We supply machine builders, who will fit this unit into their own assembly and test cells.
We need a three-axis gantry robot that stands on a bench on its own frame and carries a gripper or a test head.

1. Volume: 200 a year, one version.
2. Strokes: 1,200 mm left to right, 600 mm front to back, 100 mm vertical.
3. Payload: 3 kg, with its centre up to 20 mm in front of the tool mounting face.
4. Speed: 500 mm/s on both horizontal axes at 2 m/s², and 50 mm/s vertically. Repeatability: 0.1 mm.
5. Tool interface: our tools have four M5 screws on 22 mm (across) by 16 mm, and two 3 mm pins 22 mm apart, 19.5 mm above the upper screws.
6. Room for the work: at its lowest, the tool mounting stays at least 200 mm above the bench. Trays 400 mm wide and 120 mm high are passed in from the front.
7. Footprint: the frame stands on a bench top of 1,600 x 900 mm. In every position, moving cables included, the robot stays within 2,000 x 1,100 mm and 700 mm of height.
8. Mass: 60 kg at most, so that two people can lift it with a hoist or a strap.
9. The tool must not drop when the power fails. An axis that overruns its stroke at full speed must stop before it reaches its end stop.
10. The builder's cabinet gives 48 V DC at 400 W, and 24 V DC. Its cables end in keyed M12 connectors and must all plug in at one place at the rear right, with an earth point.
11. Surroundings: indoors, dry, light dust, inside the cell's guard.
12. Service: the drives can be readjusted with hand tools, with the robot in place.
13. Cost: a middle-priced product. It must undercut servo gantries, but not at the expense of items 3 and 4.

## Design

**What the axes have to move**

1. **Loads.** I allow 3.9 kg for the vertical slide and its carriage, and 11 kg for the beam. With the payload, Y moves 7 kg and X 18 kg. At 2 m/s² with friction, X needs 65 N (36 + 29) and Y 35 N. Z lifts 3.4 kg and needs 45 N.

**Long strokes at 500 mm/s**

2. **Belts for X and Y.** A 16 mm ball screw with 10 mm lead would turn at 3,000 rpm for 500 mm/s, but over Y's 1.3 m, with one end fixed, it whirls near 1,500. An HTD 5M belt on a 26-tooth pulley moves 130 mm a turn, so the motor runs at 231 rpm without a gearbox. The belt is 25 mm wide, for stiffness.

3. **Motors.** A closed-loop stepper gives 2 N m running and 3 N m peak. On a pitch radius of 20.7 mm that is 97 and 145 N; I count on 90 and 135 N after losses. Both axes use the same motor.

4. **Both ends of the beam are driven.** Driven at one end only, 0.01 mm of give between ball blocks 44 mm apart becomes 0.3 mm at the other rail, 1,354 mm away. A second motor would need its own driver and synchronising. Instead a 16 x 2 mm stainless tube, 1,216 mm long, links the two drive shafts. If the left belt takes 40 N, the tube carries 0.83 N m and twists 0.003 rad: 0.06 mm at the belt. The soft spiders of its two jaw couplings give as well; that needs a test.

**A beam that carries its load in front**

5. **The profile lies on its side.** All three belt modules share one 45 x 29 mm section in aluminium 6063-T6. With its 45 mm upright, the beam has about 152,000 mm⁴; flat, even a solid bar would have 91,000. Head and payload (68 N) over 1,282 mm between brackets sag it 0.28 mm if its ends are free to tilt, less as clamped.

6. **One size 15 rail per module, with two ball blocks.** The rail lies against a shoulder of the profile and is screwed into a steel strip in a slot. The belt returns through a hollow in the profile, so nothing hangs below.

**A tool that must not fall**

7. **A ball screw for Z.** On a belt pulley, 33 N of weight would ask 0.7 N m of a brake. On a 12 x 5 mm screw it asks 0.03 N m, which a small power-off brake in the motor holds. The motor could push about 1,500 N (1.2 N m x 2π / 5 mm), far more than Z needs. I accept that for the common 60 mm motor face, and the driver holds it to 225 N.

8. **Z's guide.** One long size 15 block takes 225 N x 46 mm = 10 N m between screw and tool, against its static 58 N m. Two angular contact bearings hold the screw's top; a small bearing floats at its foot.

**Room under the tool**

9. **Two tiers of T-slot frame.** A single 45 mm tier would put the tool mounting 49 mm above the bench. Two tiers with 135 mm posts make the frame 225 mm high, and the mounting's lower edge stays at 229 mm or more within the stroke. One post at the front, off the middle, leaves openings of at least 485 x 135 mm for trays.

**Running out of stroke**

10. **Sensors, then soft stops.** Each flag trips its sensor 1 mm past the stroke. X then brakes with 135 N and 29 N of friction: 0.5² / (2 x 9.1) = 14 mm, plus 1 mm of delay, with 20 mm left. Y needs 7 of 15 mm and Z under 1 of 2. TPU bumpers end the belt axes. At Y's right end, a rubber buffer on the beam bracket stops the carriage earlier, because the Z slide would strike the right X module before the carriage reached its bumper.

**Cables**

11. **Two drag chains, R28.** The thickest cable is 6 mm, so it bends at 4.7 diameters and must be robot cable rated for 4. Nine M12 feed-throughs and an earth screw sit on one panel at the rear right. At the front and left ends of travel the lower runs reach up to 170 mm beyond their trays and carry themselves on the links' stops.

**Making 200 a year**

- Frame and module profiles: 6063-T6, extruded, sawn and anodised. The module ends are faced in one set-up, as they set the pulleys parallel.
- End housings, covers, carriages, clamps, mounts and brackets: milled 6061-T6. Bearing bores and dowel holes need milling anyway, and no tool has to be paid off. Housings and plain covers are common to all three modules.
- Gussets: 4,800 a year, die cast in A380 with 1.5 to 2° of draft.
- End caps (PA6, 1,600) and bumpers (TPU, 1,200): injection moulded in simple two-part tools.
- Trays and chain brackets: 5052-H32 sheet, laser cut and bent. Flags and panel: S355.
- Shafts: C45, turned and ground, with milled keyways where driven.
- Where two dowels locate a milled piece, one partner has a round hole and a slot, so hole distances need not match exactly.
- Bought: rails, blocks, belts, motors, couplings, ball screw, bearings, chains, sensors, connectors.

**Assembly and service**

1. Bolt up the lower tier and posts, with slot nuts and caps already in.
2. Build each module aside: strip, rail, blocks, carriage, end housings, pulleys, covers, belt.
3. Screw each X module to its upper side member from below, then set the left one, the upper cross members and the right one on the posts.
4. Sweep the left module parallel to the right within 0.1 mm; lay the connecting tube into its half-shell couplings. Fit the X tray and the connector panel.
5. Fit brackets and beam, and square the beam before locking the couplings. Add the Y tray and the X chain bracket.
6. Build Z aside. Tighten the ball nut's flange at mid-stroke, so that it centres on the screw. Four screws fix Z to the carriage.
7. Fit the Y chain bracket, the chains and the cables; test the stop circuit.

One long screw draws the two belt clamps together; holes in the parts above let a key through to the locking screws of the clamp that slides.

**Check against the brief**

- 1 Volume: met by the processes chosen.
- 2 Strokes: met above the frame's top, 1,200 / 600 / 100 mm. Below the frame's top, however, the front cross member blocks 113 mm, so a long tool has at most 487 mm front to back, less its own depth before the mounting face, held by a soft limit. Any tool that reaches into a tray is that long, so the 600 mm are missed there. Are 447 mm, for a tool 40 mm deep with its centre 20 mm out, enough for the buyer? If not, the modules must move back by at least 153 mm: the bench leaves 84 mm for a deeper frame, and they would stand out 69 mm further behind it. At the ends of Y such a tool also has only 32 mm to the left of its axis and 56 mm to the right before the side members, and the front corner gussets cut up to 42 mm more off X. The buyer must say how wide its tools are; the gussets may have to move, and a tool that reaches further sideways needs a wider frame or a shorter Y stroke.
- 3 Payload: met by calculation: Z needs 45 N of its rated 150 N, and its block bears 10 of 58 N m.
- 4 Speed and acceleration: met by calculation, 65 N needed of 90 N; Z's 50 mm/s take 600 rpm and 0.04 N m. Repeatability: to be tested; one encoder count is 130 / 4,000 = 0.03 mm.
- 5 Tool interface: met, M5 on 22 x 16 mm and pin holes 22 mm apart, 19.5 mm above. Two round holes would ask for a tool with one pin relieved, which the brief doesn't promise, so one of them is a slot that gives its pin 0.25 mm of room either way.
- 6 Work room: met, 226 mm even at the lower stop; trays have 485 x 135 mm.
- 7 Size: met. The frame is 1,420 x 816 mm over its end caps; in motion the robot takes about 1,790 x 950 x 601 mm.
- 8 Mass: met by calculation. Frame 25, X modules 11.5, beam 11 and head 3.9 kg add up to about 51 kg, under 60; to be weighed.
- 9 Power failure: the brake has 0.03 N m to hold; its own torque isn't fixed yet and must be stated in the order. Overrun: met by calculation above the frame's top, to be tested. A longer tool meets the front cross member before X's front sensor trips, so that sensor must be moved back along its slot, and the 16 mm that X takes to trip it and stop come off the 447 mm as well. If power failed at full speed, X would coast up to 78 mm (18 x 0.5² / (2 x 29)) and Y up to 42 mm (7 x 0.5² / (2 x 21)), so either might end on its soft stop. Two bought buffer modules in the cabinet therefore signal the failure and keep up the 48 V at 10 A and the 24 V at 5 A for 0.2 s, for the controller and the stop relay too. The controller then brakes all axes at peak force: 0.055 s on X (0.5 / 9.1) and 0.05 s allowed for the signal make 0.105 s, and the limit sensors work on meanwhile. The 48 V module goes ahead of the stop relay, so that a stop still cuts the drivers.
- 10 Connections: met, if the cabinet also holds the controller, the three motor drivers, the stop relay and the two buffer modules, as the robot carries none; the buyer has yet to confirm that. Whether 400 W are enough isn't shown: at peak force and full speed the axes give out 146 W, and the losses of motors and drivers must be added.
- 11 Surroundings: met inside the guard, with wipers on blocks and ball nut and sealed bearings; belts, tube and screw run open.
- 12 Readjusting: met. On X the Y tray leaves only 44 mm above the key holes, so the key's leg must be 25 to 40 mm long. A standard 3 mm key has legs of 20 and 63 mm, so one with a 35 mm leg goes in the box. On the right X module a Y limit's lead runs across the key holes, and on Y the lower Z sensor's; both have to be pushed aside. Replacing a belt means taking off the Z slide or the beam.
- 13 Cost: not costed; before release it must be, and compared with servo gantries.

Trade-offs I accept:

- The tool rides slightly lower at mid-beam than at the ends, as the beam sags and also twists under the head in front of it.
- If Z jammed at 450 N, its 145 mm lever would put 65 N m of roll on the beam's rail. Over half the rail's width that is 8.7 kN, or 4.4 kN on each of the two M3 screws that at worst stand under the blocks, more than they can clamp. As a rail that tears loose drops the head, I don't leave the figure to the builders: the manual sets the driver's limit at 225 N, which gives 2.2 kN a screw and is still five times what Z needs. Class 8.8 clamps hardly more, so the parts list must ask for 12.9. If Z jams at speed, the turning rotor's blow comes on top, so this stays open until it is worked out and tested, at 50 mm/s.
- The middle post hides two of the ten screws under each X module once it stands. These two get their torque first, and the left module can only pivot about them when it is swept parallel.

The model that follows doesn't have the modules moved back. Its release waits for the buyer's answers, the costing and the test of a jammed Z.

design.py (build123d, millimetres) builds the pieces and their assembly, and ends with product, the parts list, where each made piece names the folder of its shop programs. Its other words: bodies: what moves as one, the first standing still; joins: how the copies of a body hold; joints: a tree, each at 0 in the pose drawn; stops: copies that meet at the end of a range; loops: pins that close a linkage; couples: gears, screws, belts and cables; cables: drawn only; order: each copy with the way it comes from, and how far; show: about six seconds of the product at work; carries: the load of its use; yearly: how many are made in a year; spec: the ratings, loads, sizes and flows of such a product; drives: what moves each axis; tools: tool points with their payload; unit: two parts of one bought reducer or screw. Part 1 of 3:

FILE: design.py
"""Three-axis gantry robot: two belt modules (X) on a two-tier T-slot frame, a belt beam (Y) and a ball screw slide (Z)."""

import math
from collections import defaultdict, namedtuple

from build123d import *


# ---------------------------------------------------------------- fasteners and fits
PITCH = {3: 0.5, 4: 0.7, 5: 0.8, 8: 1.25}
CLEAR = {3: 3.4, 4: 4.5, 5: 5.5, 8: 9}
COUNTERBORE = {3: 6, 4: 7.5, 5: 9.5}
CAP_HEAD = {3: (5.5, 2.5), 4: (7, 3), 5: (8.5, 4), 8: (13, 6)}  # ISO 4762: head, key
BUTTON_HEAD = {3: (5.7, 1.65, 2), 4: (7.6, 2.2, 2.5), 5: (9.5, 2.75, 3), 8: (14, 4.4, 5)}  # ISO 7380: head, height, key
SINK_D = 6.72  # ISO 10642 M3
CLINCH = {3: (4.2, 6.3, 1.5), 4: (5.4, 7.9, 2)}  # shank, body, height
LEAD_IN = 0.4
PILOT_PLAY = 0.04  # comes off every spigot
FLANK_ROOM = 0.3  # a guide is pushed against one flank of its seat, and the other flank stands this far off
DOWEL_FLOAT, DOWEL_PLAY = 0.5, 0.03  # an ISO 2338 m6 dowel's room along its slot and across it
KEY_HOLE = 5  # lets a 3 mm key through
# The robot shakes, so every screw is fitted with medium threadlocker

# ---------------------------------------------------------------- sheet: each piece bears a push of 150 N at its far edge within 0.6 of yield
Sheet = namedtuple("Sheet", "material t bend_r")
TRAY_SHEET, ARM_SHEET, STEEL_SHEET = Sheet("aluminium 5052-H32", 3.04, 4), Sheet("aluminium 5052-H32", 6.35, 10), Sheet("structural steel S355", 3.04, 6)
SHEET_R = 3

# ---------------------------------------------------------------- frame
FRAME_W, FRAME_D, FRAME_H = 1420, 810, 225
BAR_W, BAR_H, BAR_R, BAR_WALL = 66, 45, 2, 1.6
SLOT_OFF = 12  # pairs of slots lie this far from the middle, in frame and modules alike
SLOT_MOUTH, SLOT_LIP, SLOT_W, SLOT_DEPTH = 8.2, 2.5, 21, 15  # slot 8, for M8 slot nuts
SLOT_NUT, SLOT_NUT_L = (0.5, 8.5), 16  # its thread runs between these depths
CORE_D = 6.8
CROSS_L, POST_L = FRAME_W - 2 * BAR_W, FRAME_H - 2 * BAR_H
SIDE_X = (FRAME_W - BAR_W) / 2
POST_Y = (83, FRAME_D / 2, FRAME_D - 83)
FRONT_POST_X, REAR_POST_X = 94, -22
FIXING_Y = [FRAME_D / 2 + 112 * k for k in range(-2, 3)]
FIXING_BORE, FIXING_DEPTH = 15, 26.5
ANCHOR_Y, ANCHOR_BORE, ANCHOR_DEPTH = (135, FRAME_D - 135), 14, 16  # for four M8 into the bench, which hold it against the drives
GUSSET_LEG, GUSSET_W, GUSSET_T, GUSSET_TIP, GUSSET_WALL, GUSSET_HOLE = 42, 28, 4, 7, 2.6, 25
GUSSET_PARTING, GUSSET_TOP = GUSSET_LEG / math.sqrt(2), (GUSSET_LEG + GUSSET_TIP) / math.sqrt(2)
GUSSET_TAB, GUSSET_TAB_W = [(7, 0), (7, 2), (12.5, 2), (15, 0)], 7.9  # along each leg and out of it: it keys the leg in its slot
END_CAP_T, PEG_MOUTH = 3, 6.5
PEG_D, PEG_BORE, PEG_L, RIB_D, RIB_W = 6.82, 3.6, 8, 7.4, 0.6  # the pegs grip by ribs that are crushed 0.3 a side
SLIM_PEG_D = 6.2  # the second peg floats toward the first, and its two ribs stand across that line
PEGS = [(-SLOT_OFF, PEG_D, (0, 120, 240)), (SLOT_OFF, SLIM_PEG_D, (90, 270))]  # x, diameter, the ribs' angles

# ---------------------------------------------------------------- belt modules: x along, y across, z up from the profile's back
MOD_W, MOD_H = 45, 29
X_LEN, Y_LEN = 742, 1377  # the X profiles end behind the beam
X_START, Y_START = 51, -678  # the profiles' idler ends
X_AT, Y_AT = 652, 48  # where the carriages stand
X_STROKE, Y_STROKE = (-530, 70), (-660, 540)  # between the limit sensors
# A flag's edge reaches its sensor this far past the end of the stroke: 20 before the stop on X, 15 on Y, 2 on Z.
# From full speed, with the payload, at peak force and 2 ms late, X (18 kg) stops in 15, Y (7 kg) in 7 and Z in under 1.
TRIP = 1
BEAM_BACK, BEAM_Z = 637, 340.5
# Mouth, lip, width, depth. The M5 screws in these slots are tightened to 4 N m: 4 kN on a nut 16 long bend the lips with 100 MPa.
NUT_SLOT, NUT_W, NUT_T, NUT_LENGTHS = (5.4, 2.5, 8.6, 7.2), 8, 4, {3: 8, 5: 16}
RAIL_SHOULDER = (2, 1)  # wide, high: the rail is pushed against it and then screwed down
STRIP_SLOT = (4.2, 2.5, 8.4, 8)  # for the rail's nut strip
STRIP_W, STRIP_T = 8, 4
SIDE_SLOT_Z = 18
TUNNEL_W, TUNNEL_H = 28, 6.6  # the belt's way back
PORTS = [(-10.5, 22.5), (10.5, 22.5)]  # M4 into the profile's ends
PORT_DEPTH = 13
END_DOWELS, END_DOWEL_D, END_DOWEL_DEPTH = [(-4, 4.2), (4, 4.2)], 3, 5.5

Guide = namedtuple("Guide", "w h pitch sink block_l body_l block_w block_h gap holes_x holes_y thread")
MGN15 = Guide(15, 10, 40, 4.5, 42.1, 26.7, 32, 16, 4, 20, 25, 4)
MGN15H = MGN15._replace(block_l=58.8, body_l=43.4, holes_x=25)  # the long block
X_RAIL, Y_RAIL = 734, 1369  # the blocks' wipers stay on them while a bumper gives

BELT_W, BELT_PITCH, BELT_BACK, BELT_TOOTH = 25, 5, 1.75, 2  # HTD 5M
TEETH, PULLEY_D, PULLEY_BAR, GROOVE_R, GROOVE_DEPTH = 26, 40.24, 40.8, 1.6, 2.2  # HTD 5M; the tips are turned true to the bore
PULLEY_W, PULLEY_FACE, PULLEY_HUB, PULLEY_BORE, HUB_CHAMFER = 29, 26.4, 32, 14, 0.3
FLANGE_D, FLANGE_T, FLANGE_BORE = 44, 1.3, PULLEY_HUB - 0.08
B6901, B708, B686 = (12, 24, 6), (8, 22, 7), (6, 13, 5)  # bore, outside, width
COVER_SEAT = B6901[2] + 0.2  # end float, so that the covers never pinch the pair
SEAT_D, SEAT_L, JOURNAL_D, JOURNAL_END = PULLEY_BORE + 0.04, 30, 12.01, 22
STUB_D, STUB_END = 10, 53
KEY_W, KEY_L, KEY_SEAT, KEYWAY_TO = 5, 20, 4, 9.3  # DIN 6885 A 5x5x20

AXLE_X, AXLE_Z = -34, 32
NOSE = [(0, 0, 0), (0, 42, 3), (-20, 61, 3), (-48, 61, 3), (-66, 30, 3), (-48, 0, 3)]  # the end housing's outline: x, z, radius
HOUSING_W, HOUSING_H, HOUSING_BORE = 33, NOSE[2][1], 46
FLUTES, FLUTE_W, FLUTE_DEPTH = [5.4 * (k - 2.5) for k in range(6)], 2.4, 0.5  # along the housing's top
NOTCH_X, NOTCH_W = -5, 8  # in each cover, in line with the profile's side slot
WINDOW_W, WINDOW_H, WINDOW_OFF, WINDOW_DEPTH = 29.6, 6.8, 20, 28
ACCESS_D, PORT_SEAT = 8, 8.5
COVER_T, SPIGOT_H, COVER_EYE = (MOD_W - HOUSING_W) / 2, (HOUSING_W - SEAT_L) / 2, 21
COVER_SCREWS, COVER_THREAD = [(-5, 4.5), (-6, 41), (-60.5, 30.5)], 7
BUMPER_T, BUMPER_Z, BUMPER_BACK = 6, (30, 58), 16
BUMPER_SCREWS, BUMPER_SEAT, BUMPER_THREAD = [(-11, 36), (11, 36)], 2.5, 6.5

CAR_L, CAR_W, CAR_R = 88, 64, 2
CAR_SKIRT, CAR_SEAT, CAR_FLOOR, CAR_TOP = 33, MOD_H + MGN15.block_h, 48, 67
BLOCK_X = (-22, 22)
BLOCK_SCREWS = [(x + a * MGN15.holes_x / 2, b * MGN15.holes_y / 2) for x in BLOCK_X for a in (-1, 1) for b in (-1, 1)]
CAR_SCREWS, CAR_THREAD = [(x, y) for x in (-34, 34) for y in (-27.5, 27.5)], 11
CAR_DOWELS, CAR_DOWEL_D, CAR_DOWEL_DEPTH = [(0, y) for _, y in CAR_SCREWS[:2]], 4, 6.5
CLAMP_L, CLAMP_W, CLAMP_R, CLAMP_X, CLAMP_SCREW_Y = 25, 46, 0.5, 30, 19.5
CLAMP_SLOT, TAKE_UP = (-5, 0), 4  # the centres of a slot's ends; how far each clamp can still be drawn in
CLAMP_SCREWS, CLAMP_THREAD = [(a * (CLAMP_X - TAKE_UP), b * CLAMP_SCREW_Y) for a in (-1, 1) for b in (-1, 1)], 8
GRIP_SCREWS = [(8, -18.5), (8, 18.5)]  # they shut the cap on its jaw, so that the two slide as one with the belt's end
KEY_HOLES = CLAMP_SCREWS[2:]  # through what the carriage bears, to the clamp that is slid to tension the belt
CHANNEL_PLAY = 0.4
JAW_T, JAW_GROOVE = 4.1, 3.2
JAW_GROOVES = [BELT_PITCH * k for k in range(-2, 3)]
CAP_T, CAP_POCKET, CAP_POCKET_W, LUG_L, LUG_W, LUG_H, TENSION_Z = 5, 1.7, BELT_W + 1, 8, 12, 14, 9.5
FLAG_T, FLAG_W, FLAG_Z, FLAG_SCREWS, FLAG_THREAD = STEEL_SHEET.t, 24, (13, 47), [(-5, 41), (5, 41)], 6  # it covers its sensor up to the stop
SENSOR_L, SENSOR_W, SENSOR_T, SENSOR_NOSE, SENSOR_SEAT, SENSOR_HOLES = 28, 10, 8, 5, 4.8, (9, 18)

# ---------------------------------------------------------------- motors (60 square, with the NEMA 23 spigot and holes), mounts and couplings
MOTOR_W, MOTOR_HOLES, MOTOR_SPIGOT, MOTOR_SHAFT, MOTOR_SHAFT_L, MOTOR_FLANGE = 60, 47.14, 38.1, 8, 24, 5
MOTOR_L, Z_MOTOR_L, ENCODER_L, BRAKE_L = 91, 132, 21, 40
OUTLET, OUTLET_LEADS = (12, 24, 20), (-6, 6)
MOTOR_SCREWS = [(a * MOTOR_HOLES / 2, b * MOTOR_HOLES / 2) for a in (-1, 1) for b in (-1, 1)]
MOTOR_RECESS, MOTOR_RECESS_DEPTH, MOTOR_PLATE_T = 38.15, 2.5, 8
MOUNT_L, MOUNT_W, MOUNT_R, MOUNT_BORE, MOUNT_FLOOR, MOUNT_EYE, MOUNT_PILOT = 68, 40, 4, 29, 12, 18, 1.2  # the eye clears the 6901's inner ring
MOUNT_SCREWS, MOUNT_SEAT = [(x, y) for x in (-14, 14) for y in (-14, 14)], 18.5
MOUNT_WINDOW = (14, 36)
Coupling = namedtuple("Coupling", "d length hub")
MOTOR_COUPLING, SHAFT_COUPLING, Z_COUPLING = Coupling(25, 34, 11), Coupling(30, 34, 11), Coupling(20, 25, 8.5)
COUPLING_AT = 60  # its middle, from the module's middle
SHELL_AT, SHELL_GAP, SHELL_SEAT, SHELL_THREAD = 9, 0.5, 4.5, 7  # the connecting shaft's hubs are half shells with a cap
SHELL_SCREWS = [(y, (SHELL_AT + SHAFT_COUPLING.length / 2) / 2) for y in (-11, 11)]
TUBE_D, TUBE_WALL, TUBE_L = 16, 2, 2 * (SIDE_X - COUPLING_AT - SHELL_AT)

# ---------------------------------------------------------------- beam brackets and the plate that carries Z
FOOT_T, RISER_W, UPRIGHT_T, UPRIGHT_SEAT = 12, 36, 12, 8
UPRIGHT_Y = BEAM_BACK - X_AT
RISER_H = BEAM_Z - MOD_W / 2 - FRAME_H - CAR_TOP
UPRIGHT_SCREWS = [(x, RISER_H + MOD_W / 2 + z) for x in (9, 27) for z in (-SLOT_OFF, SLOT_OFF)]
RELIEF_X, RELIEF_Y, RELIEF_R = 22, -25, 8.5  # the left riser's open corner: the Y flag runs into it while the bumper gives
ARM_SCREWS, ARM_THREAD = (9, 24), 7  # the X chain's bracket
# Y's right stop: the Z slide would meet the X module before the carriage reached that bumper
BUFFER_D, BUFFER_L, BUFFER_STUD, BUFFER_AT, BUFFER_GAP = 15, 15, 10, (-11, 19.5), 16
STOP_L, STOP_W, STOP_H, STOP_SCREWS, STOP_SEAT, STOP_THREAD = 30, 19, 25, (7, 23), 13, 8.5
STOP_X = Y_AT + Y_STROKE[1] + CAR_L / 2 + BUFFER_GAP + BUFFER_L
PLATE_L, PLATE_W, PLATE_T, PLATE_R, PLATE_SEAT = 110, 90, 8, 4, 2.8
PLATE_SCREWS = [(x, y) for x in (-SLOT_OFF, SLOT_OFF) for y in (-39, 39)]

# ---------------------------------------------------------------- Z slide: x up from the profile's lower end, y to the left, z forward
Z_START, Z_BACK = 259, BEAM_BACK - CAR_TOP - PLATE_T
Z_LEN, Z_W, Z_H = 202, 40, 18
Z_RAIL, Z_RAIL_AT, Z_RAIL_Z = 172, 87, 15
Z_RAIL_SEAT = (-MGN15.w / 2 - FLANK_ROOM, MGN15.w / 2)  # the milled groove's left flank lines up the rail and the motor seat
Z_AT, Z_STROKE = 71, (-66, 34)
Z_PORTS, Z_DOWELS = [(-9.5, 12), (9.5, 12)], [(-16, 12), (16, 12)]
Z_BACK_DOWELS = [BEAM_Z - Z_START + y for _, y in CAR_DOWELS]  # the Y carriage's dowels reach through the adapter plate
SCREW_Z, SCREW_D, SCREW_LEAD = 53, 12, 5
NUT_D, NUT_L, NUT_FLANGE, NUT_FLATS, NUT_FLANGE_T, NUT_PCD = 24, 21, 40, 30, 10, 32  # ball nut 1205
NUT_SCREWS = [(a * NUT_PCD / math.sqrt(8), b * NUT_PCD / math.sqrt(8)) for a in (-1, 1) for b in (-1, 1)]
NUT_THREAD = 7.5
NUT_BORE = 24.5  # the nut centres itself on the screw: its flange is tightened at mid-stroke, once both ends are in their bearings
SLIDE_W, SLIDE_L, SADDLE_T = 44, NUT_L, 6.5
SADDLE_L, SADDLE_Z, SADDLE_SEAT, SADDLE_LIP, Z_BLOCK_X = 47, Z_RAIL_Z + MGN15H.block_h, 3, 1.5, 29.5
Z_BLOCK_SEAT = (-MGN15H.block_w / 2 - FLANK_ROOM, MGN15H.block_w / 2)  # the saddle's left lip lies on the block's ground side
SADDLE_SCREWS = [(Z_BLOCK_X + a * MGN15H.holes_x / 2, b * MGN15H.holes_y / 2) for a in (-1, 1) for b in (-1, 1)]
SLIDE_SCREWS, SLIDE_THREAD = [(x, y) for x in (3.5, 17.5) for y in (-19, 19)], 9
SLIDE_DOWELS = [(SLIDE_L / 2, y) for _, y in SLIDE_SCREWS[:2]]
TOOL_X, TOOL_Z, TOOL_GROOVE = (-35, 29), (69, 79), (7, 5)
TOOL_HOLES = [(x, y) for x in (-27.5, -11.5) for y in (-11, 11)]
TOOL_DOWELS = [(8, -11), (8, 11)]
END_FRONT, END_CHAMFER, TAIL_T, TAIL_SEAT, TAIL_EYE = 68, 6, 12, 6, 10
BOSS_X, BOSS_T, BOSS_EYE = 145, 15.8, 19  # the motor seat's bearing wall
CRADLE_Z, CRADLE_BORE = (Z_H + 0.5, 47), 30  # from that wall to the motor's flange, behind the coupling
TONGUE, TONGUE_SCREWS, TONGUE_SEAT = (175, 193), (180, 188), 33.5
SEAT_STEPS = [(157, SADDLE_Z + SADDLE_T + 1), (TONGUE[0], SADDLE_Z + 1)]  # x, z: the saddle and the block run in behind the bearings
FIXED_PAIR = (BOSS_X + 2, BOSS_X + 2 + 2 * B708[2])  # it stands 0.2 proud, so that the retainer always presses the outer rings
RETAINER = [(4, -13, 3), (18, -2.5, 2), (18, 2.5, 2), (4, 13, 3)]  # half its outline: it passes the motor's recess
RETAINER_T, RETAINER_SCREWS = 1.9, (-14.4, 14.4)
SPACER_D, SPACER_BORE, SPACER_L = 11, 8.1, 1
LOCKNUT_FLATS, LOCKNUT_D, LOCKNUT_T = 14, 17, 6.5
Z_COUPLING_AT, SCREW_THREAD_END, SCREW_END = 182, 169, 178
Z_SENSOR_Z = 12
Z_FLAG_W, Z_FLAG_SCREWS, Z_FLAG_KNEE, Z_FLAG_CRANK, Z_FLAG_ANGLE = 17, (52, 62), 41, 7.5, 20
Z_FLAG_FOOT = Z_FLAG_KNEE - Z_FLAG_CRANK / math.tan(math.radians(Z_FLAG_ANGLE))
Z_FLAG = [(x, z + FLAG_T / 2) for x, z in ((68, 0), (Z_FLAG_KNEE, 0), (Z_FLAG_FOOT, Z_FLAG_CRANK), (6, Z_FLAG_CRANK))]  # its middle line
PAD_D, PAD_T, PADS = 6, 2, [(-10, 35.2), (10, 35.2)]

# ---------------------------------------------------------------- drag chains, trays and the connector panel
LINK_P, LINK_W, LINK_H, LINK_INSIDE = 22, 38, 18, (30, 13)
# The links' outer bars butt when the chain is straight, so it carries itself, as its upper run does. Toward the front and the left
# the lower run stands up to 170 beyond its tray on the same stops: 0.3 N m, 40 N on a pair of pins, and it sinks under 5.
LINK_TURN = (-0.25, 47)
LINK_SCREWS = (-7, 7)
TAB_L, TAB_W, TAB_T, TIE_AT, TIE_W, TIE_T, TIE_ROOM = 28, 26, 1.3, 24, 3.6, 1, (29.2, 13.2)  # the cables' strain relief
X_CHAIN_X, Y_CHAIN_Y, Y_TRAY_Z = 785, 671, 351
X_CHAIN_ENDS, Y_CHAIN_ENDS = (680, 604), (640, 14)  # the fixed and the moving pivot
X_CHAIN_RISE, Y_CHAIN_RISE = 120, 130
PANEL_Y = FRAME_D + 25
PANEL_ROWS = [("X front limit", "Z motor", "trunk", "Y motor"), ("X rear limit", "Z encoder", "Y encoder", "X encoder"), ("earth", None, None, "X motor")]
SOCKETS = {name: (26 + 24 * column, -2 + 24 * row) for row, names in enumerate(PANEL_ROWS) for column, name in enumerate(names) if name}
EARTH = SOCKETS.pop("earth")
SOCKET_D, SOCKET_BACK = 12, 13  # M12 feed-throughs, with a plug on each side

# ---------------------------------------------------------------- connectors and their clips
Plug = namedtuple("Plug", "d length m")
PLUGS, MATED = {"Power": Plug(18, 40, 12), "Signal": Plug(15, 24, 12), "Sensor": Plug(12, 24, 8)}, 6  # IEC 61076-2 threads; a plug screws on this far
Z_OUTLET, Z_OUTLET_DROP, Z_OUTLET_PORTS = (12, 36, 38), 26, [("Power", -9), ("Signal", 10)]  # on the Z motor's back
HUB, HUB_AT, HUB_SCREWS = (66, 30, 15), 51, (-27.5, 27.5)  # the distributor on the Y chain bracket
HUB_PORTS = [("Signal", 13, 0), *(("Sensor", x, y) for x in (-3, -16) for y in (-7.5, 7.5))]
SPLITTER, SPLITTER_AT, SPLITTER_EYE, SPLITTER_LUG = (24, 18, 13), (41, 677.5), 13, 3  # on the X chain bracket
WASHER = (10, 5.3, 1)  # ISO 7089 M5, and the eye of a P-clip
CLIPS = {"Cable": (3.2, 1), "Twin": (5.6, 2), **{kind: (plug.d, 1) for kind, plug in PLUGS.items()}}  # bore, leads
CLIP_WALL, CLIP_REACH, CLIP_THREAD = 0.5, 6.4, 8.5
TRAY_CLIPS = {-600: "Cable", -510: "Sensor", -300: "Cable", 0: "Cable", 300: "Cable", 510: "Sensor", 600: None}  # under the Y tray's screws, from the right
HANGING = {-510: -60}  # the right Y limit's connector points down, at this angle
ARM_CLIP, STOP_CLIP, FOOT_CLIPS, PLATE_CLIPS = (33, 711), (23, 17), (8, 19), [(47, 36), (47, -18)]  # their screws

# A flange that hangs from a floor, with a lip or without. notches: (x, y0, y1) take the flange away; holes: (d, y, z) and (d, x, y).
Shelf = namedtuple("Shelf", "sheet drop reach lip span notches flange_holes floor_holes")


def link_holes(d, x, y):
    """d is a clinch nut's shank, or 3 where the sheet is thick enough to be tapped."""
    return [(d, x + off, y) for off in LINK_SCREWS]


X_TRAY = Shelf(TRAY_SHEET, 38, 104, 12, (114, 712), [], [(CLEAR[8], y, -BAR_H / 2) for y in (160, 415, 670)],
               link_holes(CLINCH[3][0], X_CHAIN_X - FRAME_W / 2, X_CHAIN_ENDS[0] + LINK_P / 2))
Y_TRAY = Shelf(TRAY_SHEET, 32, 59, 10, (-680, 744), [(14, -680, -638), (14, 638, 744)], [(CLEAR[5], y, BEAM_Z - SLOT_OFF - Y_TRAY_Z) for y in TRAY_CLIPS],
               link_holes(CLINCH[3][0], Y_CHAIN_Y - BEAM_BACK, -Y_CHAIN_ENDS[0] - LINK_P / 2))
X_ARM = Shelf(ARM_SHEET, 53, 96, 0, (607, 720), [(56, 607, 650)], [(CLEAR[4], X_AT + y, CAR_TOP + FOOT_T / 2 - X_CHAIN_RISE) for y in ARM_SCREWS],
              link_holes(3, X_CHAIN_X - SIDE_X - CAR_W / 2, X_CHAIN_ENDS[1] + LINK_P / 2)
              + [(3, SPLITTER_AT[0], SPLITTER_AT[1] + SPLITTER_EYE), (5, *ARM_CLIP)])
Y_ARM = Shelf(ARM_SHEET, 80, 129, 0, (-20, 31), [(88, 20, 31)], [(CLEAR[5], y, z) for y in (-SLOT_OFF, SLOT_OFF) for z in (-70, -35)],
              link_holes(3, Y_CHAIN_Y - Z_BACK, Y_AT - Y_CHAIN_ENDS[1] - LINK_P / 2) + [(3, HUB_AT + x, 0) for x in HUB_SCREWS])
PANEL = Shelf(STEEL_SHEET, 95, 114, 0, (-18, 62), [], [(CLEAR[8], 0, z) for z in (-80, -50)],
              [(CLINCH[4][0], *EARTH), *((SOCKET_D + 0.3, x, y) for x, y in SOCKETS.values())])

UP = (Align.CENTER, Align.CENTER, Align.MIN)
DOWN = (Align.CENTER, Align.CENTER, Align.MAX)
X, Y, Z = Vector(1, 0, 0), Vector(0, 1, 0), Vector(0, 0, 1)


# ================================================================ features
def facing(point, way, across=None):
    """The place at point whose z points along way."""
    return Plane(point, x_dir=across, z_dir=way).location


def block(xs, ys, zs, mode=Mode.ADD):
    with Locations((min(xs), min(ys), min(zs))):
        Box(*(abs(b - a) for a, b in (xs, ys, zs)), align=Align.MIN, mode=mode)


def both(width):
    return -width / 2, width / 2


def drilled(points, way, d, depth):
    """Holes into a face that looks along way."""
    with Locations(*(facing(p, way) for p in points)):
        Cylinder(d / 2, depth, align=DOWN, mode=Mode.SUBTRACT)


def tapped(points, way, m, depth, blind=True):
    drilled(points, way, m, depth)
    if blind:
        drilled(points, way, m - PITCH[m], depth + 2 * PITCH[m])


def countersunk(points, way, d, mouth):
    with Locations(*(facing(p, way) for p in points)):
        Cone(d / 2, mouth / 2, (mouth - d) / 2, align=DOWN, mode=Mode.SUBTRACT)


def seat(points, way, d, depth):
    """H7 bores with a lead-in."""
    drilled(points, way, d, depth)
    countersunk(points, way, d, d + 2 * LEAD_IN)


def dowelled(points, way, d, depth):
    seat(points, way, d, depth)
    drilled(points, way, d - 0.2, depth + 1)


def hole_and_slot(points, way, d, depth):
    """For a pair of dowels: a reamed hole places the piece, and a slot that points at the hole keeps it from turning."""
    hole, slot = map(Vector, points)
    dowelled([hole], way, d, depth)
    for width, deep, taper in ((d + DOWEL_PLAY, depth, 0), (d + DOWEL_PLAY + 2 * LEAD_IN, LEAD_IN, 45)):
        with BuildSketch(Plane(slot, x_dir=slot - hole, z_dir=-way)) as mouth:
            SlotCenterToCenter(DOWEL_FLOAT, width)
        extrude(mouth.sketch, deep, taper=taper, mode=Mode.SUBTRACT)


def outline(corners):
    """A face through corners (x, y) or (x, y, radius)."""
    area = sum(a[0] * b[1] - a[1] * b[0] for a, b in zip(corners, corners[1:] + corners[:1]))
    with BuildSketch() as sketch:
        Polygon(*(c[:2] for c in corners[:: 1 if area > 0 else -1]), align=None)
        for x, y, *radius in corners:
            if any(radius):
                fillet(sketch.vertices().sort_by_distance((x, y, 0))[0], radius[0])
    return sketch.sketch


def symmetric(half):
    return half + [(-x, *rest) for x, *rest in reversed(half)]


def t_slot(mouth, lip, width, depth, taper=0.0):
    """A slot that opens toward +y at the origin."""
    floor = [(width / 2, taper - depth, 0.5), (width / 2 - taper, -depth, 0.5)] if taper else [(width / 2, -depth, 0.4)]
    return outline(symmetric([(mouth / 2, 1), (mouth / 2, -lip), (width / 2, -lip), *floor]))


def turned(profile):
    """A solid of revolution about z through (radius, z)."""
    with BuildPart() as part:
        with BuildSketch(Plane.XZ):
            add(outline(profile))
        revolve(axis=Axis.Z)
    return part.part


# ================================================================ frame
def frame_section():
    slot = t_slot(SLOT_MOUTH, SLOT_LIP, SLOT_W, SLOT_DEPTH, SLOT_W / 4)
    left, low = SLOT_OFF + SLOT_W / 2 + BAR_WALL, SLOT_W / 2 + BAR_WALL
    right, high = BAR_W / 2 - BAR_WALL, BAR_H / 2 - BAR_WALL
    with BuildSketch() as section:
        RectangleRounded(BAR_W, BAR_H, BAR_R)
        with PolarLocations(0, 2):
            with Locations((-SLOT_OFF, BAR_H / 2), (SLOT_OFF, BAR_H / 2), Location((BAR_W / 2, 0), -90)):
                add(slot, mode=Mode.SUBTRACT)
        with GridLocations(left + right, low + high, 2, 2):
            RectangleRounded(right - left, high - low, 1, mode=Mode.SUBTRACT)
        with GridLocations(2 * SLOT_OFF, 0, 2, 1):
            Circle(CORE_D / 2, mode=Mode.SUBTRACT)
        add(outline([(0, 12, 1), (-6.5, 5.5, 1), (-6.5, -5.5, 1), (0, -12, 1), (6.5, -5.5, 1), (6.5, 5.5, 1)]), mode=Mode.SUBTRACT)
    return section.sketch


def make_cross_member():
    with BuildPart() as part:
        extrude(frame_section(), CROSS_L)
    return part.part


def make_post():
    with BuildPart() as part:
        extrude(frame_section(), POST_L)
    return part.part


def make_lower_side():
    with BuildPart() as part:
        extrude(frame_section(), FRAME_D)
        drilled([(SLOT_OFF, BAR_H / 2, z) for z in ANCHOR_Y], Y, CLEAR[8], BAR_H)
        drilled([(SLOT_OFF, BAR_H / 2, z) for z in ANCHOR_Y], Y, ANCHOR_BORE, ANCHOR_DEPTH)
    return part.part


def make_upper_side():
    fixings = [(x, -BAR_H / 2, z) for x in both(2 * SLOT_OFF) for z in FIXING_Y]
    with BuildPart() as part:
        extrude(frame_section(), FRAME_D)
        drilled(fixings, -Y, CLEAR[5], BAR_H)
        drilled(fixings, -Y, FIXING_BORE, FIXING_DEPTH)
    return part.part


def gusset_tabs():
    corners = [((s + out) / math.sqrt(2), (s - out) / math.sqrt(2)) for s, out in GUSSET_TAB]
    top, draft = corners[-1][1], math.tan(math.radians(1.5))
    with BuildPart() as part:
        with BuildSketch(Plane.XZ):
            add(outline(symmetric(corners)))
        extrude(amount=GUSSET_W, both=True)
        with BuildSketch(Plane.YZ):
            add(outline(symmetric([(GUSSET_TAB_W / 2 - draft * (top - z), z) for z in (0, top + 1)])))
        extrude(amount=GUSSET_LEG, both=True, mode=Mode.INTERSECT)
    return part.part


def gusset_body():
    """The gusset before it is cored out: its corner at the origin, drawn along z with 1.5 degrees of draft."""
    draft = math.tan(math.radians(1.5))
    with BuildPart() as part:
        with BuildSketch(Plane.XZ):
            add(outline([(0, 0, 2), *symmetric([(GUSSET_PARTING, GUSSET_PARTING), (2 * GUSSET_PARTING - GUSSET_TOP, GUSSET_TOP)])]))
        extrude(amount=GUSSET_W, both=True)
        with BuildSketch(Plane.YZ):
            add(outline(symmetric([(GUSSET_W / 2 - draft * abs(z - GUSSET_PARTING), z) for z in (0, GUSSET_PARTING, GUSSET_TOP + 1)])))
        extrude(amount=GUSSET_LEG, both=True, mode=Mode.INTERSECT)
        add(gusset_tabs())
    return part.part


def gusset_pocket():
    low, high, draft = GUSSET_T * math.sqrt(2), GUSSET_TOP + 3, math.tan(math.radians(2))
    with BuildPart() as part:
        with BuildSketch(Plane.XZ):
            add(outline([(0, low, 3), *symmetric([(high - low, high)])]))
        extrude(amount=GUSSET_W, both=True)
        with BuildSketch(Plane.YZ):
            add(outline(symmetric([(GUSSET_W / 2 - GUSSET_WALL + draft * (z - GUSSET_PARTING), z) for z in (0, high + 1)])))
        extrude(amount=GUSSET_LEG, both=True, mode=Mode.INTERSECT)
        fillet([e for e in part.edges() if abs(e.center().Y) > 1 and e.center().Z < high - 1], 1)
    return part.part


def make_gusset():
    with BuildPart() as part:
        add(gusset_body())
        add(gusset_pocket(), mode=Mode.SUBTRACT)
        for side in (-1, 1):
            leg, way = (Z + side * X).normalized(), (Z - side * X).normalized()
            drilled([leg * GUSSET_HOLE + way * GUSSET_T], way, CLEAR[8], GUSSET_T)
    return part.part


def peg(d, ribs):
    with BuildPart() as part:
        add(turned([(PEG_BORE / 2, 0), (d / 2, 0), (d / 2, PEG_L - 2), (PEG_D / 2 - LEAD_IN, PEG_L), (2, PEG_L)]))
        rib = outline([(2.5, 0), (RIB_D / 2, 0), (RIB_D / 2, PEG_L / 2), (PEG_D / 2 - LEAD_IN, PEG_L - 1), (2.5, PEG_L - 1)])
        for turn in ribs:
            extrude(Rot(Z=turn) * (Plane.XZ * rib), RIB_W / 2, both=True)
    return part.part


def make_end_cap():
    with BuildPart() as part:
        with BuildSketch():
            RectangleRounded(BAR_W, BAR_H, BAR_R)
        extrude(amount=-END_CAP_T, taper=3)
        for x, d, ribs in PEGS:
            with Locations((x, 0)):
                add(peg(d, ribs))
                Cone(PEG_MOUTH / 2, PEG_BORE / 2, END_CAP_T, align=DOWN, mode=Mode.SUBTRACT)
    return part.part


# ================================================================ belt modules
def slide_section(width, height, ports, rail_z):
    with BuildSketch() as section:
        RectangleRounded(width, height, 1, align=(Align.CENTER, Align.MIN))
        with Locations(*(Location((x, 0), 180) for x in both(2 * SLOT_OFF))):
            add(t_slot(*NUT_SLOT), mode=Mode.SUBTRACT)
        with Locations((0, rail_z)):
            add(t_slot(*STRIP_SLOT), mode=Mode.SUBTRACT)
        with Locations(*ports):
            Circle((4 - PITCH[4]) / 2, mode=Mode.SUBTRACT)
    return section.sketch


def module_section():
    with BuildSketch() as section:
        add(slide_section(MOD_W, MOD_H, PORTS, MOD_H))
        with Locations((MGN15.w / 2, MOD_H)):
            Rectangle(*RAIL_SHOULDER, align=Align.MIN)
        with Locations(*(Location((side * MOD_W / 2, SIDE_SLOT_Z), -90 * side) for side in (-1, 1))):
            add(t_slot(*NUT_SLOT), mode=Mode.SUBTRACT)
        with Locations((0, AXLE_Z - WINDOW_OFF)):
            RectangleRounded(TUNNEL_W, TUNNEL_H, 1, mode=Mode.SUBTRACT)
    return section.sketch


def module_profile(length):
    with BuildPart() as part:
        extrude(Plane.YZ * module_section(), length)
        for x, way in ((0, -X), (length, X)):
            tapped([(x, y, z) for y, z in PORTS], way, 4, PORT_DEPTH, blind=False)
            seat([(x, y, z) for y, z in END_DOWELS], way, END_DOWEL_D, END_DOWEL_DEPTH)
    return part.part


def make_x_profile():
    return module_profile(X_LEN)


def make_y_profile():
    return module_profile(Y_LEN)


def rail_holes(guide, length):
    """Along a rail, from its middle."""
    count = int((length - 10) // guide.pitch) + 1
    return [guide.pitch * (k - (count - 1) / 2) for k in range(count)]


Z_STRIP_L = Z_LEN - 2
Z_STRIP_HOLES = [x - Z_LEN / 2 for x in [Z_RAIL_AT + h for h in rail_holes(MGN15, Z_RAIL)] + list(TONGUE_SCREWS)]


def nut_strip(length, holes):
    with BuildPart() as part:
        Box(length, STRIP_W, STRIP_T, align=DOWN)
        tapped([(x, 0, 0) for x in holes], Z, 3, STRIP_T, blind=False)
    return part.part


def make_x_nut_strip():
    return nut_strip(X_RAIL, rail_holes(MGN15, X_RAIL))


def make_y_nut_strip():
    return nut_strip(Y_RAIL, rail_holes(MGN15, Y_RAIL))


def make_z_nut_strip():
    return nut_strip(Z_STRIP_L, Z_STRIP_HOLES)


def make_end_housing():
    with BuildPart() as part:
        with BuildSketch(Plane.XZ):
            add(outline(NOSE))
        extrude(amount=HOUSING_W / 2, both=True)
        for y in FLUTES:
            block((0, 2 * AXLE_X), (y - FLUTE_W / 2, y + FLUTE_W / 2), (HOUSING_H - FLUTE_DEPTH, HOUSING_H), Mode.SUBTRACT)
        for side in (-1, 1):
            seat([(AXLE_X, side * HOUSING_W / 2, AXLE_Z)], side * Y, HOUSING_BORE, HOUSING_W)
            tapped([(x, side * HOUSING_W / 2, z) for x, z in COVER_SCREWS], side * Y, 3, COVER_THREAD)
        with BuildSketch(Plane.YZ):
            with Locations((0, AXLE_Z - WINDOW_OFF), (0, AXLE_Z + WINDOW_OFF)):
                SlotOverall(WINDOW_W, WINDOW_H)
        extrude(amount=-WINDOW_DEPTH, mode=Mode.SUBTRACT)
        drilled([(0, y, z) for y, z in PORTS], X, CLEAR[4], PORT_SEAT)
        drilled([(-PORT_SEAT, y, z) for y, z in PORTS], X, ACCESS_D, -2 * AXLE_X)
        hole_and_slot([(0, y, z) for y, z in END_DOWELS], X, END_DOWEL_D, END_DOWEL_DEPTH)
        tapped([(0, y, z) for y, z in BUMPER_SCREWS], X, 3, BUMPER_THREAD)
    return part.part


def about_axle(points, hand):
    """Points of the housing's side as a cover has them: about the pulley's axis, mirrored for the other hand."""
    return [(hand * (x - AXLE_X), z - AXLE_Z, *rest) for x, z, *rest in points]


def bearing_cover(hand, motor):
    """It lies on the housing at z = 0; the spigot and the 6901's seat look down."""
    with BuildPart() as part:
        with BuildSketch():
            add(outline(about_axle(NOSE, 1)))
            with Locations(*about_axle([(0, SIDE_SLOT_Z)], 1)):
                SlotCenterToCenter(-2 * NOTCH_X, NOTCH_W, mode=Mode.SUBTRACT)
        extrude(amount=COVER_T)
        Cylinder((HOUSING_BORE - PILOT_PLAY) / 2, SPIGOT_H, align=DOWN)
        chamfer(part.edges().group_by(Axis.Z)[0], LEAD_IN)
        seat([(0, 0, -SPIGOT_H)], -Z, B6901[1], COVER_SEAT)
        seat([(0, 0, COVER_T)], Z, COVER_EYE, COVER_T)
        screws = [(x, y, COVER_T) for x, y in about_axle(COVER_SCREWS, 1)]
        drilled(screws, Z, CLEAR[3], COVER_T)
        countersunk(screws, Z, CLEAR[3], SINK_D)
        if motor:
            tapped([(x, y, COVER_T) for x, y in MOUNT_SCREWS], Z, 4, COVER_T + SPIGOT_H, blind=False)
        if hand < 0:
            mirror(about=Plane.YZ, mode=Mode.REPLACE)
    return part.part


def make_right_cover():
    return bearing_cover(1, False)


def make_left_cover():
    return bearing_cover(-1, False)


def make_right_motor_cover():
    return bearing_cover(1, True)


def make_left_motor_cover():
    return bearing_cover(-1, True)


def bumper_window():
    """The belt's way through the bumper, widening toward the housing."""
    with BuildPart() as part:
        with BuildSketch(Plane.YZ.offset(-BUMPER_BACK)):
            with Locations((0, AXLE_Z + WINDOW_OFF)):
                Rectangle(BELT_W + 2.6, WINDOW_H)
        extrude(amount=BUMPER_BACK + BUMPER_T, taper=1)
    return part.part


def make_bumper():
    """A hood over the belt's exit that lies on the housing's slope; its pad stops the carriage's floor and clears the ball blocks."""
    with BuildPart() as part:
        with BuildSketch(Plane.YZ) as face:
            with Locations((0, sum(BUMPER_Z) / 2)):
                RectangleRounded(HOUSING_W, BUMPER_Z[1] - BUMPER_Z[0], 1)
        extrude(amount=BUMPER_T, taper=1)
        extrude(face.sketch, -BUMPER_BACK, taper=1)
        with BuildSketch(Plane.XZ):
            add(outline([corner[:2] for corner in NOSE]))
        extrude(amount=MOD_W, both=True, mode=Mode.SUBTRACT)
        add(bumper_window(), mode=Mode.SUBTRACT)
        with BuildSketch(Plane.XZ):
            add(outline([(BUMPER_SEAT, 0), (BUMPER_SEAT, CAR_SEAT - 1), (BUMPER_T + 1, CAR_SEAT), (BUMPER_T + 1, 0)]))
        extrude(amount=MOD_W, both=True, mode=Mode.SUBTRACT)
        screws = [(BUMPER_SEAT, y, z) for y, z in BUMPER_SCREWS]
        drilled(screws, X, CLEAR[3], BUMPER_SEAT)
        countersunk(screws, X, CLEAR[3], SINK_D)
    return part.part


def pulley_section():
    """The toothed bar, before its tips are turned."""
    with BuildSketch() as section:
        Circle(PULLEY_BAR / 2)
        with PolarLocations(PULLEY_D / 2, TEETH, 90):
            SlotOverall(2 * GROOVE_DEPTH, 2 * GROOVE_R, mode=Mode.SUBTRACT)
        fillet([v for v in section.vertices() if math.hypot(v.X, v.Y) > PULLEY_BAR / 2 - 0.01], 0.7)
    return section.sketch


def make_pulley():
    with BuildPart() as part:
        extrude(pulley_section(), PULLEY_FACE / 2, both=True)
        Cylinder(PULLEY_D / 2, PULLEY_W, mode=Mode.INTERSECT)
        Cylinder(PULLEY_HUB / 2, PULLEY_W)
        chamfer(part.edges().group_by(Axis.Z)[0] + part.edges().group_by(Axis.Z)[-1], HUB_CHAMFER)
        for side in (-1, 1):
            seat([(0, 0, side * PULLEY_W / 2)], side * Z, PULLEY_BORE, PULLEY_W)
        block((0, KEYWAY_TO), both(KEY_W), both(PULLEY_W), Mode.SUBTRACT)
    return part.part


def ring(outside, bore, length):
    with BuildPart() as part:
        with BuildSketch():
            Circle(outside / 2)
            Circle(bore / 2, mode=Mode.SUBTRACT)
        extrude(amount=length)
    return part.part


def make_pulley_flange():
    return ring(FLANGE_D, FLANGE_BORE, FLANGE_T)


def shaft_end(stub, stock=0.0):
    """(radius, z) from the shaft's middle outward: pulley seat, 6901 journal and, if it is driven, the coupling's stub."""
    points, start = [], 0
    for d, end in [(SEAT_D, SEAT_L / 2), (JOURNAL_D, JOURNAL_END), (STUB_D, STUB_END)][: 3 if stub else 2]:
        points += [(d / 2 + stock, start), (d / 2 + stock, end - LEAD_IN - stock), (d / 2 - LEAD_IN, end)]
        start = end
    return points[1:] + [(0, start)]


def pulley_shaft(stubs):
    with BuildPart() as part:
        add(turned([(r, -z) for r, z in reversed(shaft_end(stubs > 1))] + shaft_end(stubs > 0)))
        if stubs:
            with BuildSketch(Plane.YZ.offset(KEY_SEAT)):
                SlotOverall(KEY_L, KEY_W, rotation=90)
            extrude(amount=KEY_W, mode=Mode.SUBTRACT)
    return part.part


def make_idler_axle():
    return pulley_shaft(0)


def make_drive_shaft():
    return pulley_shaft(1)


def make_through_shaft():
    return pulley_shaft(2)


def make_connecting_shaft():
    return ring(TUBE_D, TUBE_D - 2 * TUBE_WALL, TUBE_L)


def make_carriage():
    with BuildPart() as part:
        with BuildSketch(Plane.XY.offset(CAR_SKIRT)):
            RectangleRounded(CAR_L, CAR_W, CAR_R)
        extrude(amount=CAR_TOP - CAR_SKIRT)
        block(both(CAR_L), both(CLAMP_W + CHANNEL_PLAY), (CAR_FLOOR, CAR_TOP), Mode.SUBTRACT)
        block(both(CAR_L), both(MGN15.block_w + CHANNEL_PLAY), (CAR_SKIRT, CAR_SEAT), Mode.SUBTRACT)
        screws = [(x, y, CAR_FLOOR) for x, y in BLOCK_SCREWS]
        drilled(screws, Z, CLEAR[3], CAR_FLOOR - CAR_SEAT)
        countersunk(screws, Z, CLEAR[3], SINK_D)
        tapped([(x, y, CAR_FLOOR) for x, y in CLAMP_SCREWS], Z, 4, CLAMP_THREAD)
        tapped([(x, y, CAR_TOP) for x, y in CAR_SCREWS], Z, 5, CAR_THREAD)
        hole_and_slot([(x, y, CAR_TOP) for x, y in CAR_DOWELS], Z, CAR_DOWEL_D, CAR_DOWEL_DEPTH)
        tapped([(x, -CAR_W / 2, z) for x, z in FLAG_SCREWS], -Y, 3, FLAG_THREAD)
    return part.part


def clamp_plan():
    """Jaw and cap share their outline and the two slots along which the belt is taken up."""
    with BuildSketch() as plan:
        RectangleRounded(CLAMP_L, CLAMP_W, CLAMP_R)
        with Locations(*((sum(CLAMP_SLOT) / 2, y) for y in both(2 * CLAMP_SCREW_Y))):
            SlotCenterToCenter(CLAMP_SLOT[1] - CLAMP_SLOT[0], CLEAR[4], mode=Mode.SUBTRACT)
    return plan.sketch


def make_clamp_jaw():
    with BuildPart() as part:
        extrude(clamp_plan(), JAW_T)
        with BuildSketch(Plane.XY.offset(JAW_T)):
            with Locations(*((x, 0) for x in JAW_GROOVES)):
                SlotCenterToCenter(CAP_POCKET_W, JAW_GROOVE, rotation=90)
        extrude(amount=-GROOVE_DEPTH, mode=Mode.SUBTRACT)
        tapped([(x, y, JAW_T) for x, y in GRIP_SCREWS], Z, 3, JAW_T, blind=False)
    return part.part


def clamp_cap(hole):
    with BuildPart() as part:
        extrude(clamp_plan(), CAP_T)
        block(both(CLAMP_L), both(CAP_POCKET_W), (0, CAP_POCKET), Mode.SUBTRACT)
        block((-CLAMP_L / 2, LUG_L - CLAMP_L / 2), both(LUG_W), (CAP_T, LUG_H))
        drilled([(-CLAMP_L / 2, 0, TENSION_Z)], -X, hole, LUG_L)
        screws = [(x, y, CAP_T) for x, y in GRIP_SCREWS]
        drilled(screws, Z, CLEAR[3], CAP_T)
        countersunk(screws, Z, CLEAR[3], SINK_D)
    return part.part


def make_anchor_cap():
    return clamp_cap(4)


def make_tension_cap():
    return clamp_cap(CLEAR[4])


def make_motor_mount():
    with BuildPart() as part:
        with BuildSketch():
            RectangleRounded(MOUNT_W, MOUNT_W, MOUNT_R)
        extrude(amount=MOUNT_L)
        with BuildSketch(Plane.XY.offset(MOUNT_L)):
            RectangleRounded(MOTOR_W, MOTOR_W, MOUNT_R)
        extrude(amount=-MOTOR_PLATE_T)
        Cylinder((COVER_EYE - PILOT_PLAY) / 2, MOUNT_PILOT, align=DOWN)
        chamfer(part.edges().group_by(Axis.Z)[0], LEAD_IN)
        top = [(0, 0, MOUNT_L)]
        drilled(top, Z, MOUNT_EYE, MOUNT_L + MOUNT_PILOT)
        drilled(top, Z, MOUNT_BORE, MOUNT_L - MOUNT_FLOOR)
        seat(top, Z, MOTOR_RECESS, MOTOR_RECESS_DEPTH)
        screws = [(x, y, MOUNT_L) for x, y in MOUNT_SCREWS]
        drilled(screws, Z, CLEAR[4], MOUNT_L)
        drilled(screws, Z, COUNTERBORE[4], MOUNT_L - MOUNT_SEAT)
        tapped([(x, y, MOUNT_L) for x, y in MOTOR_SCREWS], Z, 4, MOTOR_PLATE_T, blind=False)
        with BuildSketch(Plane.XZ):
            with Locations((0, COUPLING_AT - MOD_W / 2)):
                SlotOverall(MOUNT_WINDOW[1], MOUNT_WINDOW[0], rotation=90)
        extrude(amount=MOUNT_W, mode=Mode.SUBTRACT)
    return part.part


def beam_bracket(hand):
    """It stands on an X carriage; the beam's profile lies on the riser, against the upright."""
    with BuildPart() as part:
        block((-CAR_W / 2, RISER_W), both(CAR_L), (0, FOOT_T))
        fillet(part.edges().filter_by(Axis.Z).group_by(Axis.X)[0], CAR_R)
        block((0, RISER_W), (-CAR_L / 2, UPRIGHT_Y), (0, RISER_H))
        block((0, RISER_W), (UPRIGHT_Y, UPRIGHT_Y + UPRIGHT_T), (0, RISER_H + MOD_W))
        screws = [(y, x, RISER_H) for x, y in CAR_SCREWS]
        drilled(screws, Z, CLEAR[5], RISER_H)
        drilled(screws, Z, COUNTERBORE[5], RISER_H - FOOT_T)
        drilled([(y, x, FOOT_T) for x, y in KEY_HOLES], Z, KEY_HOLE, FOOT_T)
        dowelled([(y, x, 0) for x, y in CAR_DOWELS], -Z, CAR_DOWEL_D, CAR_DOWEL_DEPTH)
        screws = [(x, UPRIGHT_Y + UPRIGHT_T, z) for x, z in UPRIGHT_SCREWS]
        drilled(screws, Y, CLEAR[5], UPRIGHT_T)
        drilled(screws, Y, COUNTERBORE[5], UPRIGHT_T - UPRIGHT_SEAT)
        if hand > 0:
            with BuildSketch(Plane.XY.offset(FOOT_T)):
                add(outline([(RISER_W, RELIEF_Y), (RELIEF_X, RELIEF_Y, RELIEF_R), (RELIEF_X, -CAR_L / 2), (RISER_W, -CAR_L / 2)]))
            extrude(amount=RISER_H - FOOT_T, mode=Mode.SUBTRACT)
        else:
            tapped([(-CAR_W / 2, y, FOOT_T / 2) for y in ARM_SCREWS], -X, 4, ARM_THREAD)
            tapped([(SIDE_X - STOP_X - x, -CAR_L / 2, FOOT_T / 2) for x in STOP_SCREWS], -Y, 4, STOP_THREAD)
            tapped([(RISER_W, y, FOOT_T / 2) for y in FOOT_CLIPS], X, 5, CLIP_THREAD)
            mirror(about=Plane.YZ, mode=Mode.REPLACE)
    return part.part


def make_left_beam_bracket():
    return beam_bracket(1)


def make_right_beam_bracket():
    return beam_bracket(-1)

def make_y_stop():
    with BuildPart() as part:
        block((0, STOP_L), (-STOP_W, 0), (0, STOP_H))
        screws = [(x, -STOP_W, FOOT_T / 2) for x in STOP_SCREWS]
        drilled(screws, -Y, CLEAR[4], STOP_W)
        drilled(screws, -Y, COUNTERBORE[4], STOP_W - STOP_SEAT)
        tapped([(0, *BUFFER_AT)], -X, 4, BUFFER_STUD + 1.5)
        tapped([(STOP_CLIP[0], -STOP_W, STOP_CLIP[1])], -Y, 5, CLIP_THREAD)
    return part.part


# ================================================================ Z slide
def make_z_adapter_plate():
    with BuildPart() as part:
        with BuildSketch():
            RectangleRounded(PLATE_L, PLATE_W, PLATE_R)
        extrude(amount=PLATE_T)
        drilled([(x, y, PLATE_T) for x, y in CAR_SCREWS + PLATE_SCREWS], Z, CLEAR[5], PLATE_T)
        drilled([(x, y, PLATE_T) for x, y in CAR_SCREWS], Z, COUNTERBORE[5], PLATE_T - PLATE_SEAT)
        drilled([(x, y, PLATE_T) for x, y in KEY_HOLES], Z, KEY_HOLE, PLATE_T)
        tapped([(x, y, PLATE_T) for x, y in PLATE_CLIPS], Z, 5, PLATE_T, blind=False)
        for z, way in ((0, -Z), (PLATE_T, Z)):
            hole_and_slot([(x, y, z) for x, y in CAR_DOWELS], way, CAR_DOWEL_D, PLATE_T)
    return part.part


def z_section(stock=0.0):
    """stock is left in the rail's groove for the mill."""
    with BuildSketch() as section:
        add(slide_section(Z_W, Z_H, Z_PORTS, Z_RAIL_Z))
        with Locations((Z_RAIL_SEAT[0] + stock, Z_RAIL_Z + stock)):
            Rectangle(Z_RAIL_SEAT[1] - Z_RAIL_SEAT[0] - 2 * stock, Z_H, align=Align.MIN, mode=Mode.SUBTRACT)
    return section.sketch


def make_z_profile():
    with BuildPart() as part:
        extrude(Plane.YZ * z_section(), Z_LEN)
        seat([(0, y, z) for y, z in Z_DOWELS], -X, END_DOWEL_D, END_DOWEL_DEPTH)
        seat([(x, 0, 0) for x in Z_BACK_DOWELS], -Z, CAR_DOWEL_D, Z_RAIL_Z - STRIP_SLOT[3])
        for x, way in ((0, -X), (Z_LEN, X)):
            tapped([(x, y, z) for y, z in Z_PORTS], way, 4, PORT_DEPTH, blind=False)
        tapped([(x + h, -Z_W / 2, Z_SENSOR_Z) for x in Z_SENSOR_X for h in SENSOR_HOLES], -Y, 3, FLAG_THREAD)
    return part.part


def end_outline(width, back):
    """(y, z) of the tail plate and the bearing block."""
    return symmetric([(width / 2, back), (width / 2, END_FRONT - END_CHAMFER), (width / 2 - END_CHAMFER, END_FRONT)])


def make_z_tail_plate():
    with BuildPart() as part:
        extrude(Plane.YZ * outline(end_outline(SLIDE_W, 0)), -TAIL_T)
        seat([(0, 0, SCREW_Z)], X, B686[1], TAIL_SEAT)
        drilled([(0, 0, SCREW_Z)], X, TAIL_EYE, TAIL_T)
        hole_and_slot([(0, y, z) for y, z in Z_DOWELS], X, END_DOWEL_D, END_DOWEL_DEPTH)
        screws = [(-TAIL_T, y, z) for y, z in Z_PORTS]
        drilled(screws, -X, CLEAR[4], TAIL_T)
        drilled(screws, -X, COUNTERBORE[4], TAIL_T - MOTOR_PLATE_T)
    return part.part


Z_MOTOR_PLATE = symmetric([(Z_W / 2, 0, 2), (MOTOR_W / 2, SCREW_Z - MOTOR_W / 2, MOUNT_R), (MOTOR_W / 2, SCREW_Z + MOTOR_W / 2, MOUNT_R)])


def make_z_motor_seat():
    """One piece holds the motor and the screw's fixed bearings in bores that are cut in line; its tongue lies in the rail's groove."""
    top, face = BOSS_X + BOSS_T, Z_LEN + MOTOR_PLATE_T
    with BuildPart() as part:
        extrude(Plane.YZ.offset(BOSS_X) * outline(end_outline(Z_W, CRADLE_Z[0])), BOSS_T)
        block((top, Z_LEN), both(Z_W), CRADLE_Z)
        extrude(Plane.YZ.offset(Z_LEN) * outline(Z_MOTOR_PLATE), MOTOR_PLATE_T)
        block(TONGUE, both(MGN15.w), (Z_RAIL_Z, CRADLE_Z[0]))
        for x, z in SEAT_STEPS:
            block((BOSS_X, x), both(Z_W), (0, z), Mode.SUBTRACT)
        seat([(face, 0, SCREW_Z)], X, MOTOR_RECESS, MOTOR_PLATE_T + 0.5)
        drilled([(face, 0, SCREW_Z)], X, CRADLE_BORE, face - top)
        seat([(top, 0, SCREW_Z)], X, B708[1], top - FIXED_PAIR[0])
        drilled([(top, 0, SCREW_Z)], X, BOSS_EYE, BOSS_T)
        tapped([(top, y, SCREW_Z) for y in RETAINER_SCREWS], X, 3, BOSS_T, blind=False)
        tapped([(face, y, SCREW_Z + z) for y, z in MOTOR_SCREWS], X, 4, MOTOR_PLATE_T, blind=False)
        drilled([(face, y, z) for y, z in Z_PORTS], X, CLEAR[4], MOTOR_PLATE_T)
        screws = [(x, 0, CRADLE_Z[1]) for x in TONGUE_SCREWS]
        drilled(screws, Z, CLEAR[3], CRADLE_Z[1] - Z_RAIL_Z)
        drilled(screws, Z, COUNTERBORE[3], CRADLE_Z[1] - TONGUE_SEAT)
    return part.part


def make_z_saddle():
    with BuildPart() as part:
        block((0, SADDLE_L), both(SLIDE_W), (-SADDLE_LIP, SADDLE_T))
        block((0, SADDLE_L), Z_BLOCK_SEAT, (-SADDLE_LIP, 0), Mode.SUBTRACT)
        screws = [(x, y, SADDLE_T) for x, y in SADDLE_SCREWS]
        drilled(screws, Z, CLEAR[3], SADDLE_T)
        drilled(screws, Z, COUNTERBORE[3], SADDLE_T - SADDLE_SEAT)
        drilled([(x, y, SADDLE_T) for x, y in SLIDE_SCREWS], Z, CLEAR[3], SADDLE_T + SADDLE_LIP)
        dowelled([(x, y, SADDLE_T) for x, y in SLIDE_DOWELS], Z, END_DOWEL_D, END_DOWEL_DEPTH)
    return part.part


def make_z_carriage():
    """The nut's housing and the tool face, which passes in front of the tail plate."""
    front = TOOL_Z[1]
    with BuildPart() as part:
        block((0, SLIDE_L), both(SLIDE_W), (SADDLE_Z + SADDLE_T, front))
        block(TOOL_X, both(SLIDE_W), TOOL_Z)
        block(TOOL_X, both(TOOL_GROOVE[0]), (front - TOOL_GROOVE[1], front), Mode.SUBTRACT)
        seat([(SLIDE_L, 0, SCREW_Z)], X, NUT_BORE, SLIDE_L)
        tapped([(SLIDE_L, y, SCREW_Z + z) for y, z in NUT_SCREWS], X, 4, NUT_THREAD)
        tapped([(x, y, SADDLE_Z + SADDLE_T) for x, y in SLIDE_SCREWS], -Z, 3, SLIDE_THREAD)
        hole_and_slot([(x, y, SADDLE_Z + SADDLE_T) for x, y in SLIDE_DOWELS], -Z, END_DOWEL_D, END_DOWEL_DEPTH)
        tapped([(x, y, front) for x, y in TOOL_HOLES], Z, 5, front - TOOL_Z[0], blind=False)
        hole_and_slot([(x, y, front) for x, y in TOOL_DOWELS], Z, END_DOWEL_D, END_DOWEL_DEPTH)
        tapped([(SLIDE_L / 2, -SLIDE_W / 2, z) for z in Z_FLAG_SCREWS], -Y, 3, FLAG_THREAD)
    return part.part


def make_bearing_retainer():
    with BuildPart() as part:
        with BuildSketch():
            add(outline(symmetric(RETAINER)))
            Circle(BOSS_EYE / 2, mode=Mode.SUBTRACT)
        extrude(amount=RETAINER_T)
        drilled([(x, 0, RETAINER_T) for x in RETAINER_SCREWS], Z, CLEAR[3], RETAINER_T)
    return part.part


def make_bearing_spacer():
    return ring(SPACER_D, SPACER_BORE, SPACER_L)


# ================================================================ sheet metal
def bent(line, sheet, span):
    """Sheet whose middle line runs through (x, z), from y0 to y1."""
    with BuildPart() as part:
        with BuildSketch(Plane.XZ.offset(-span[1])):
            with BuildLine():
                FilletPolyline(*line, radius=sheet.bend_r + sheet.t / 2)
            trace(line_width=sheet.t)
        extrude(amount=span[1] - span[0], dir=-Y)
    return part.part


def sheet_corners(part, thickness):
    """The edges through the sheet at the blank's corners."""
    bends = [e for face in part.faces().filter_by(GeomType.CYLINDER) for e in face.edges()]
    return [e for e in part.edges().filter_by(GeomType.LINE) if abs(e.length - thickness) < 0.001 and e not in bends]


def shelf_line(shelf):
    half = shelf.sheet.t / 2
    line = [(half, -shelf.drop), (half, -half), (shelf.reach, -half)]
    return line + [(shelf.reach, shelf.lip)] * bool(shelf.lip)
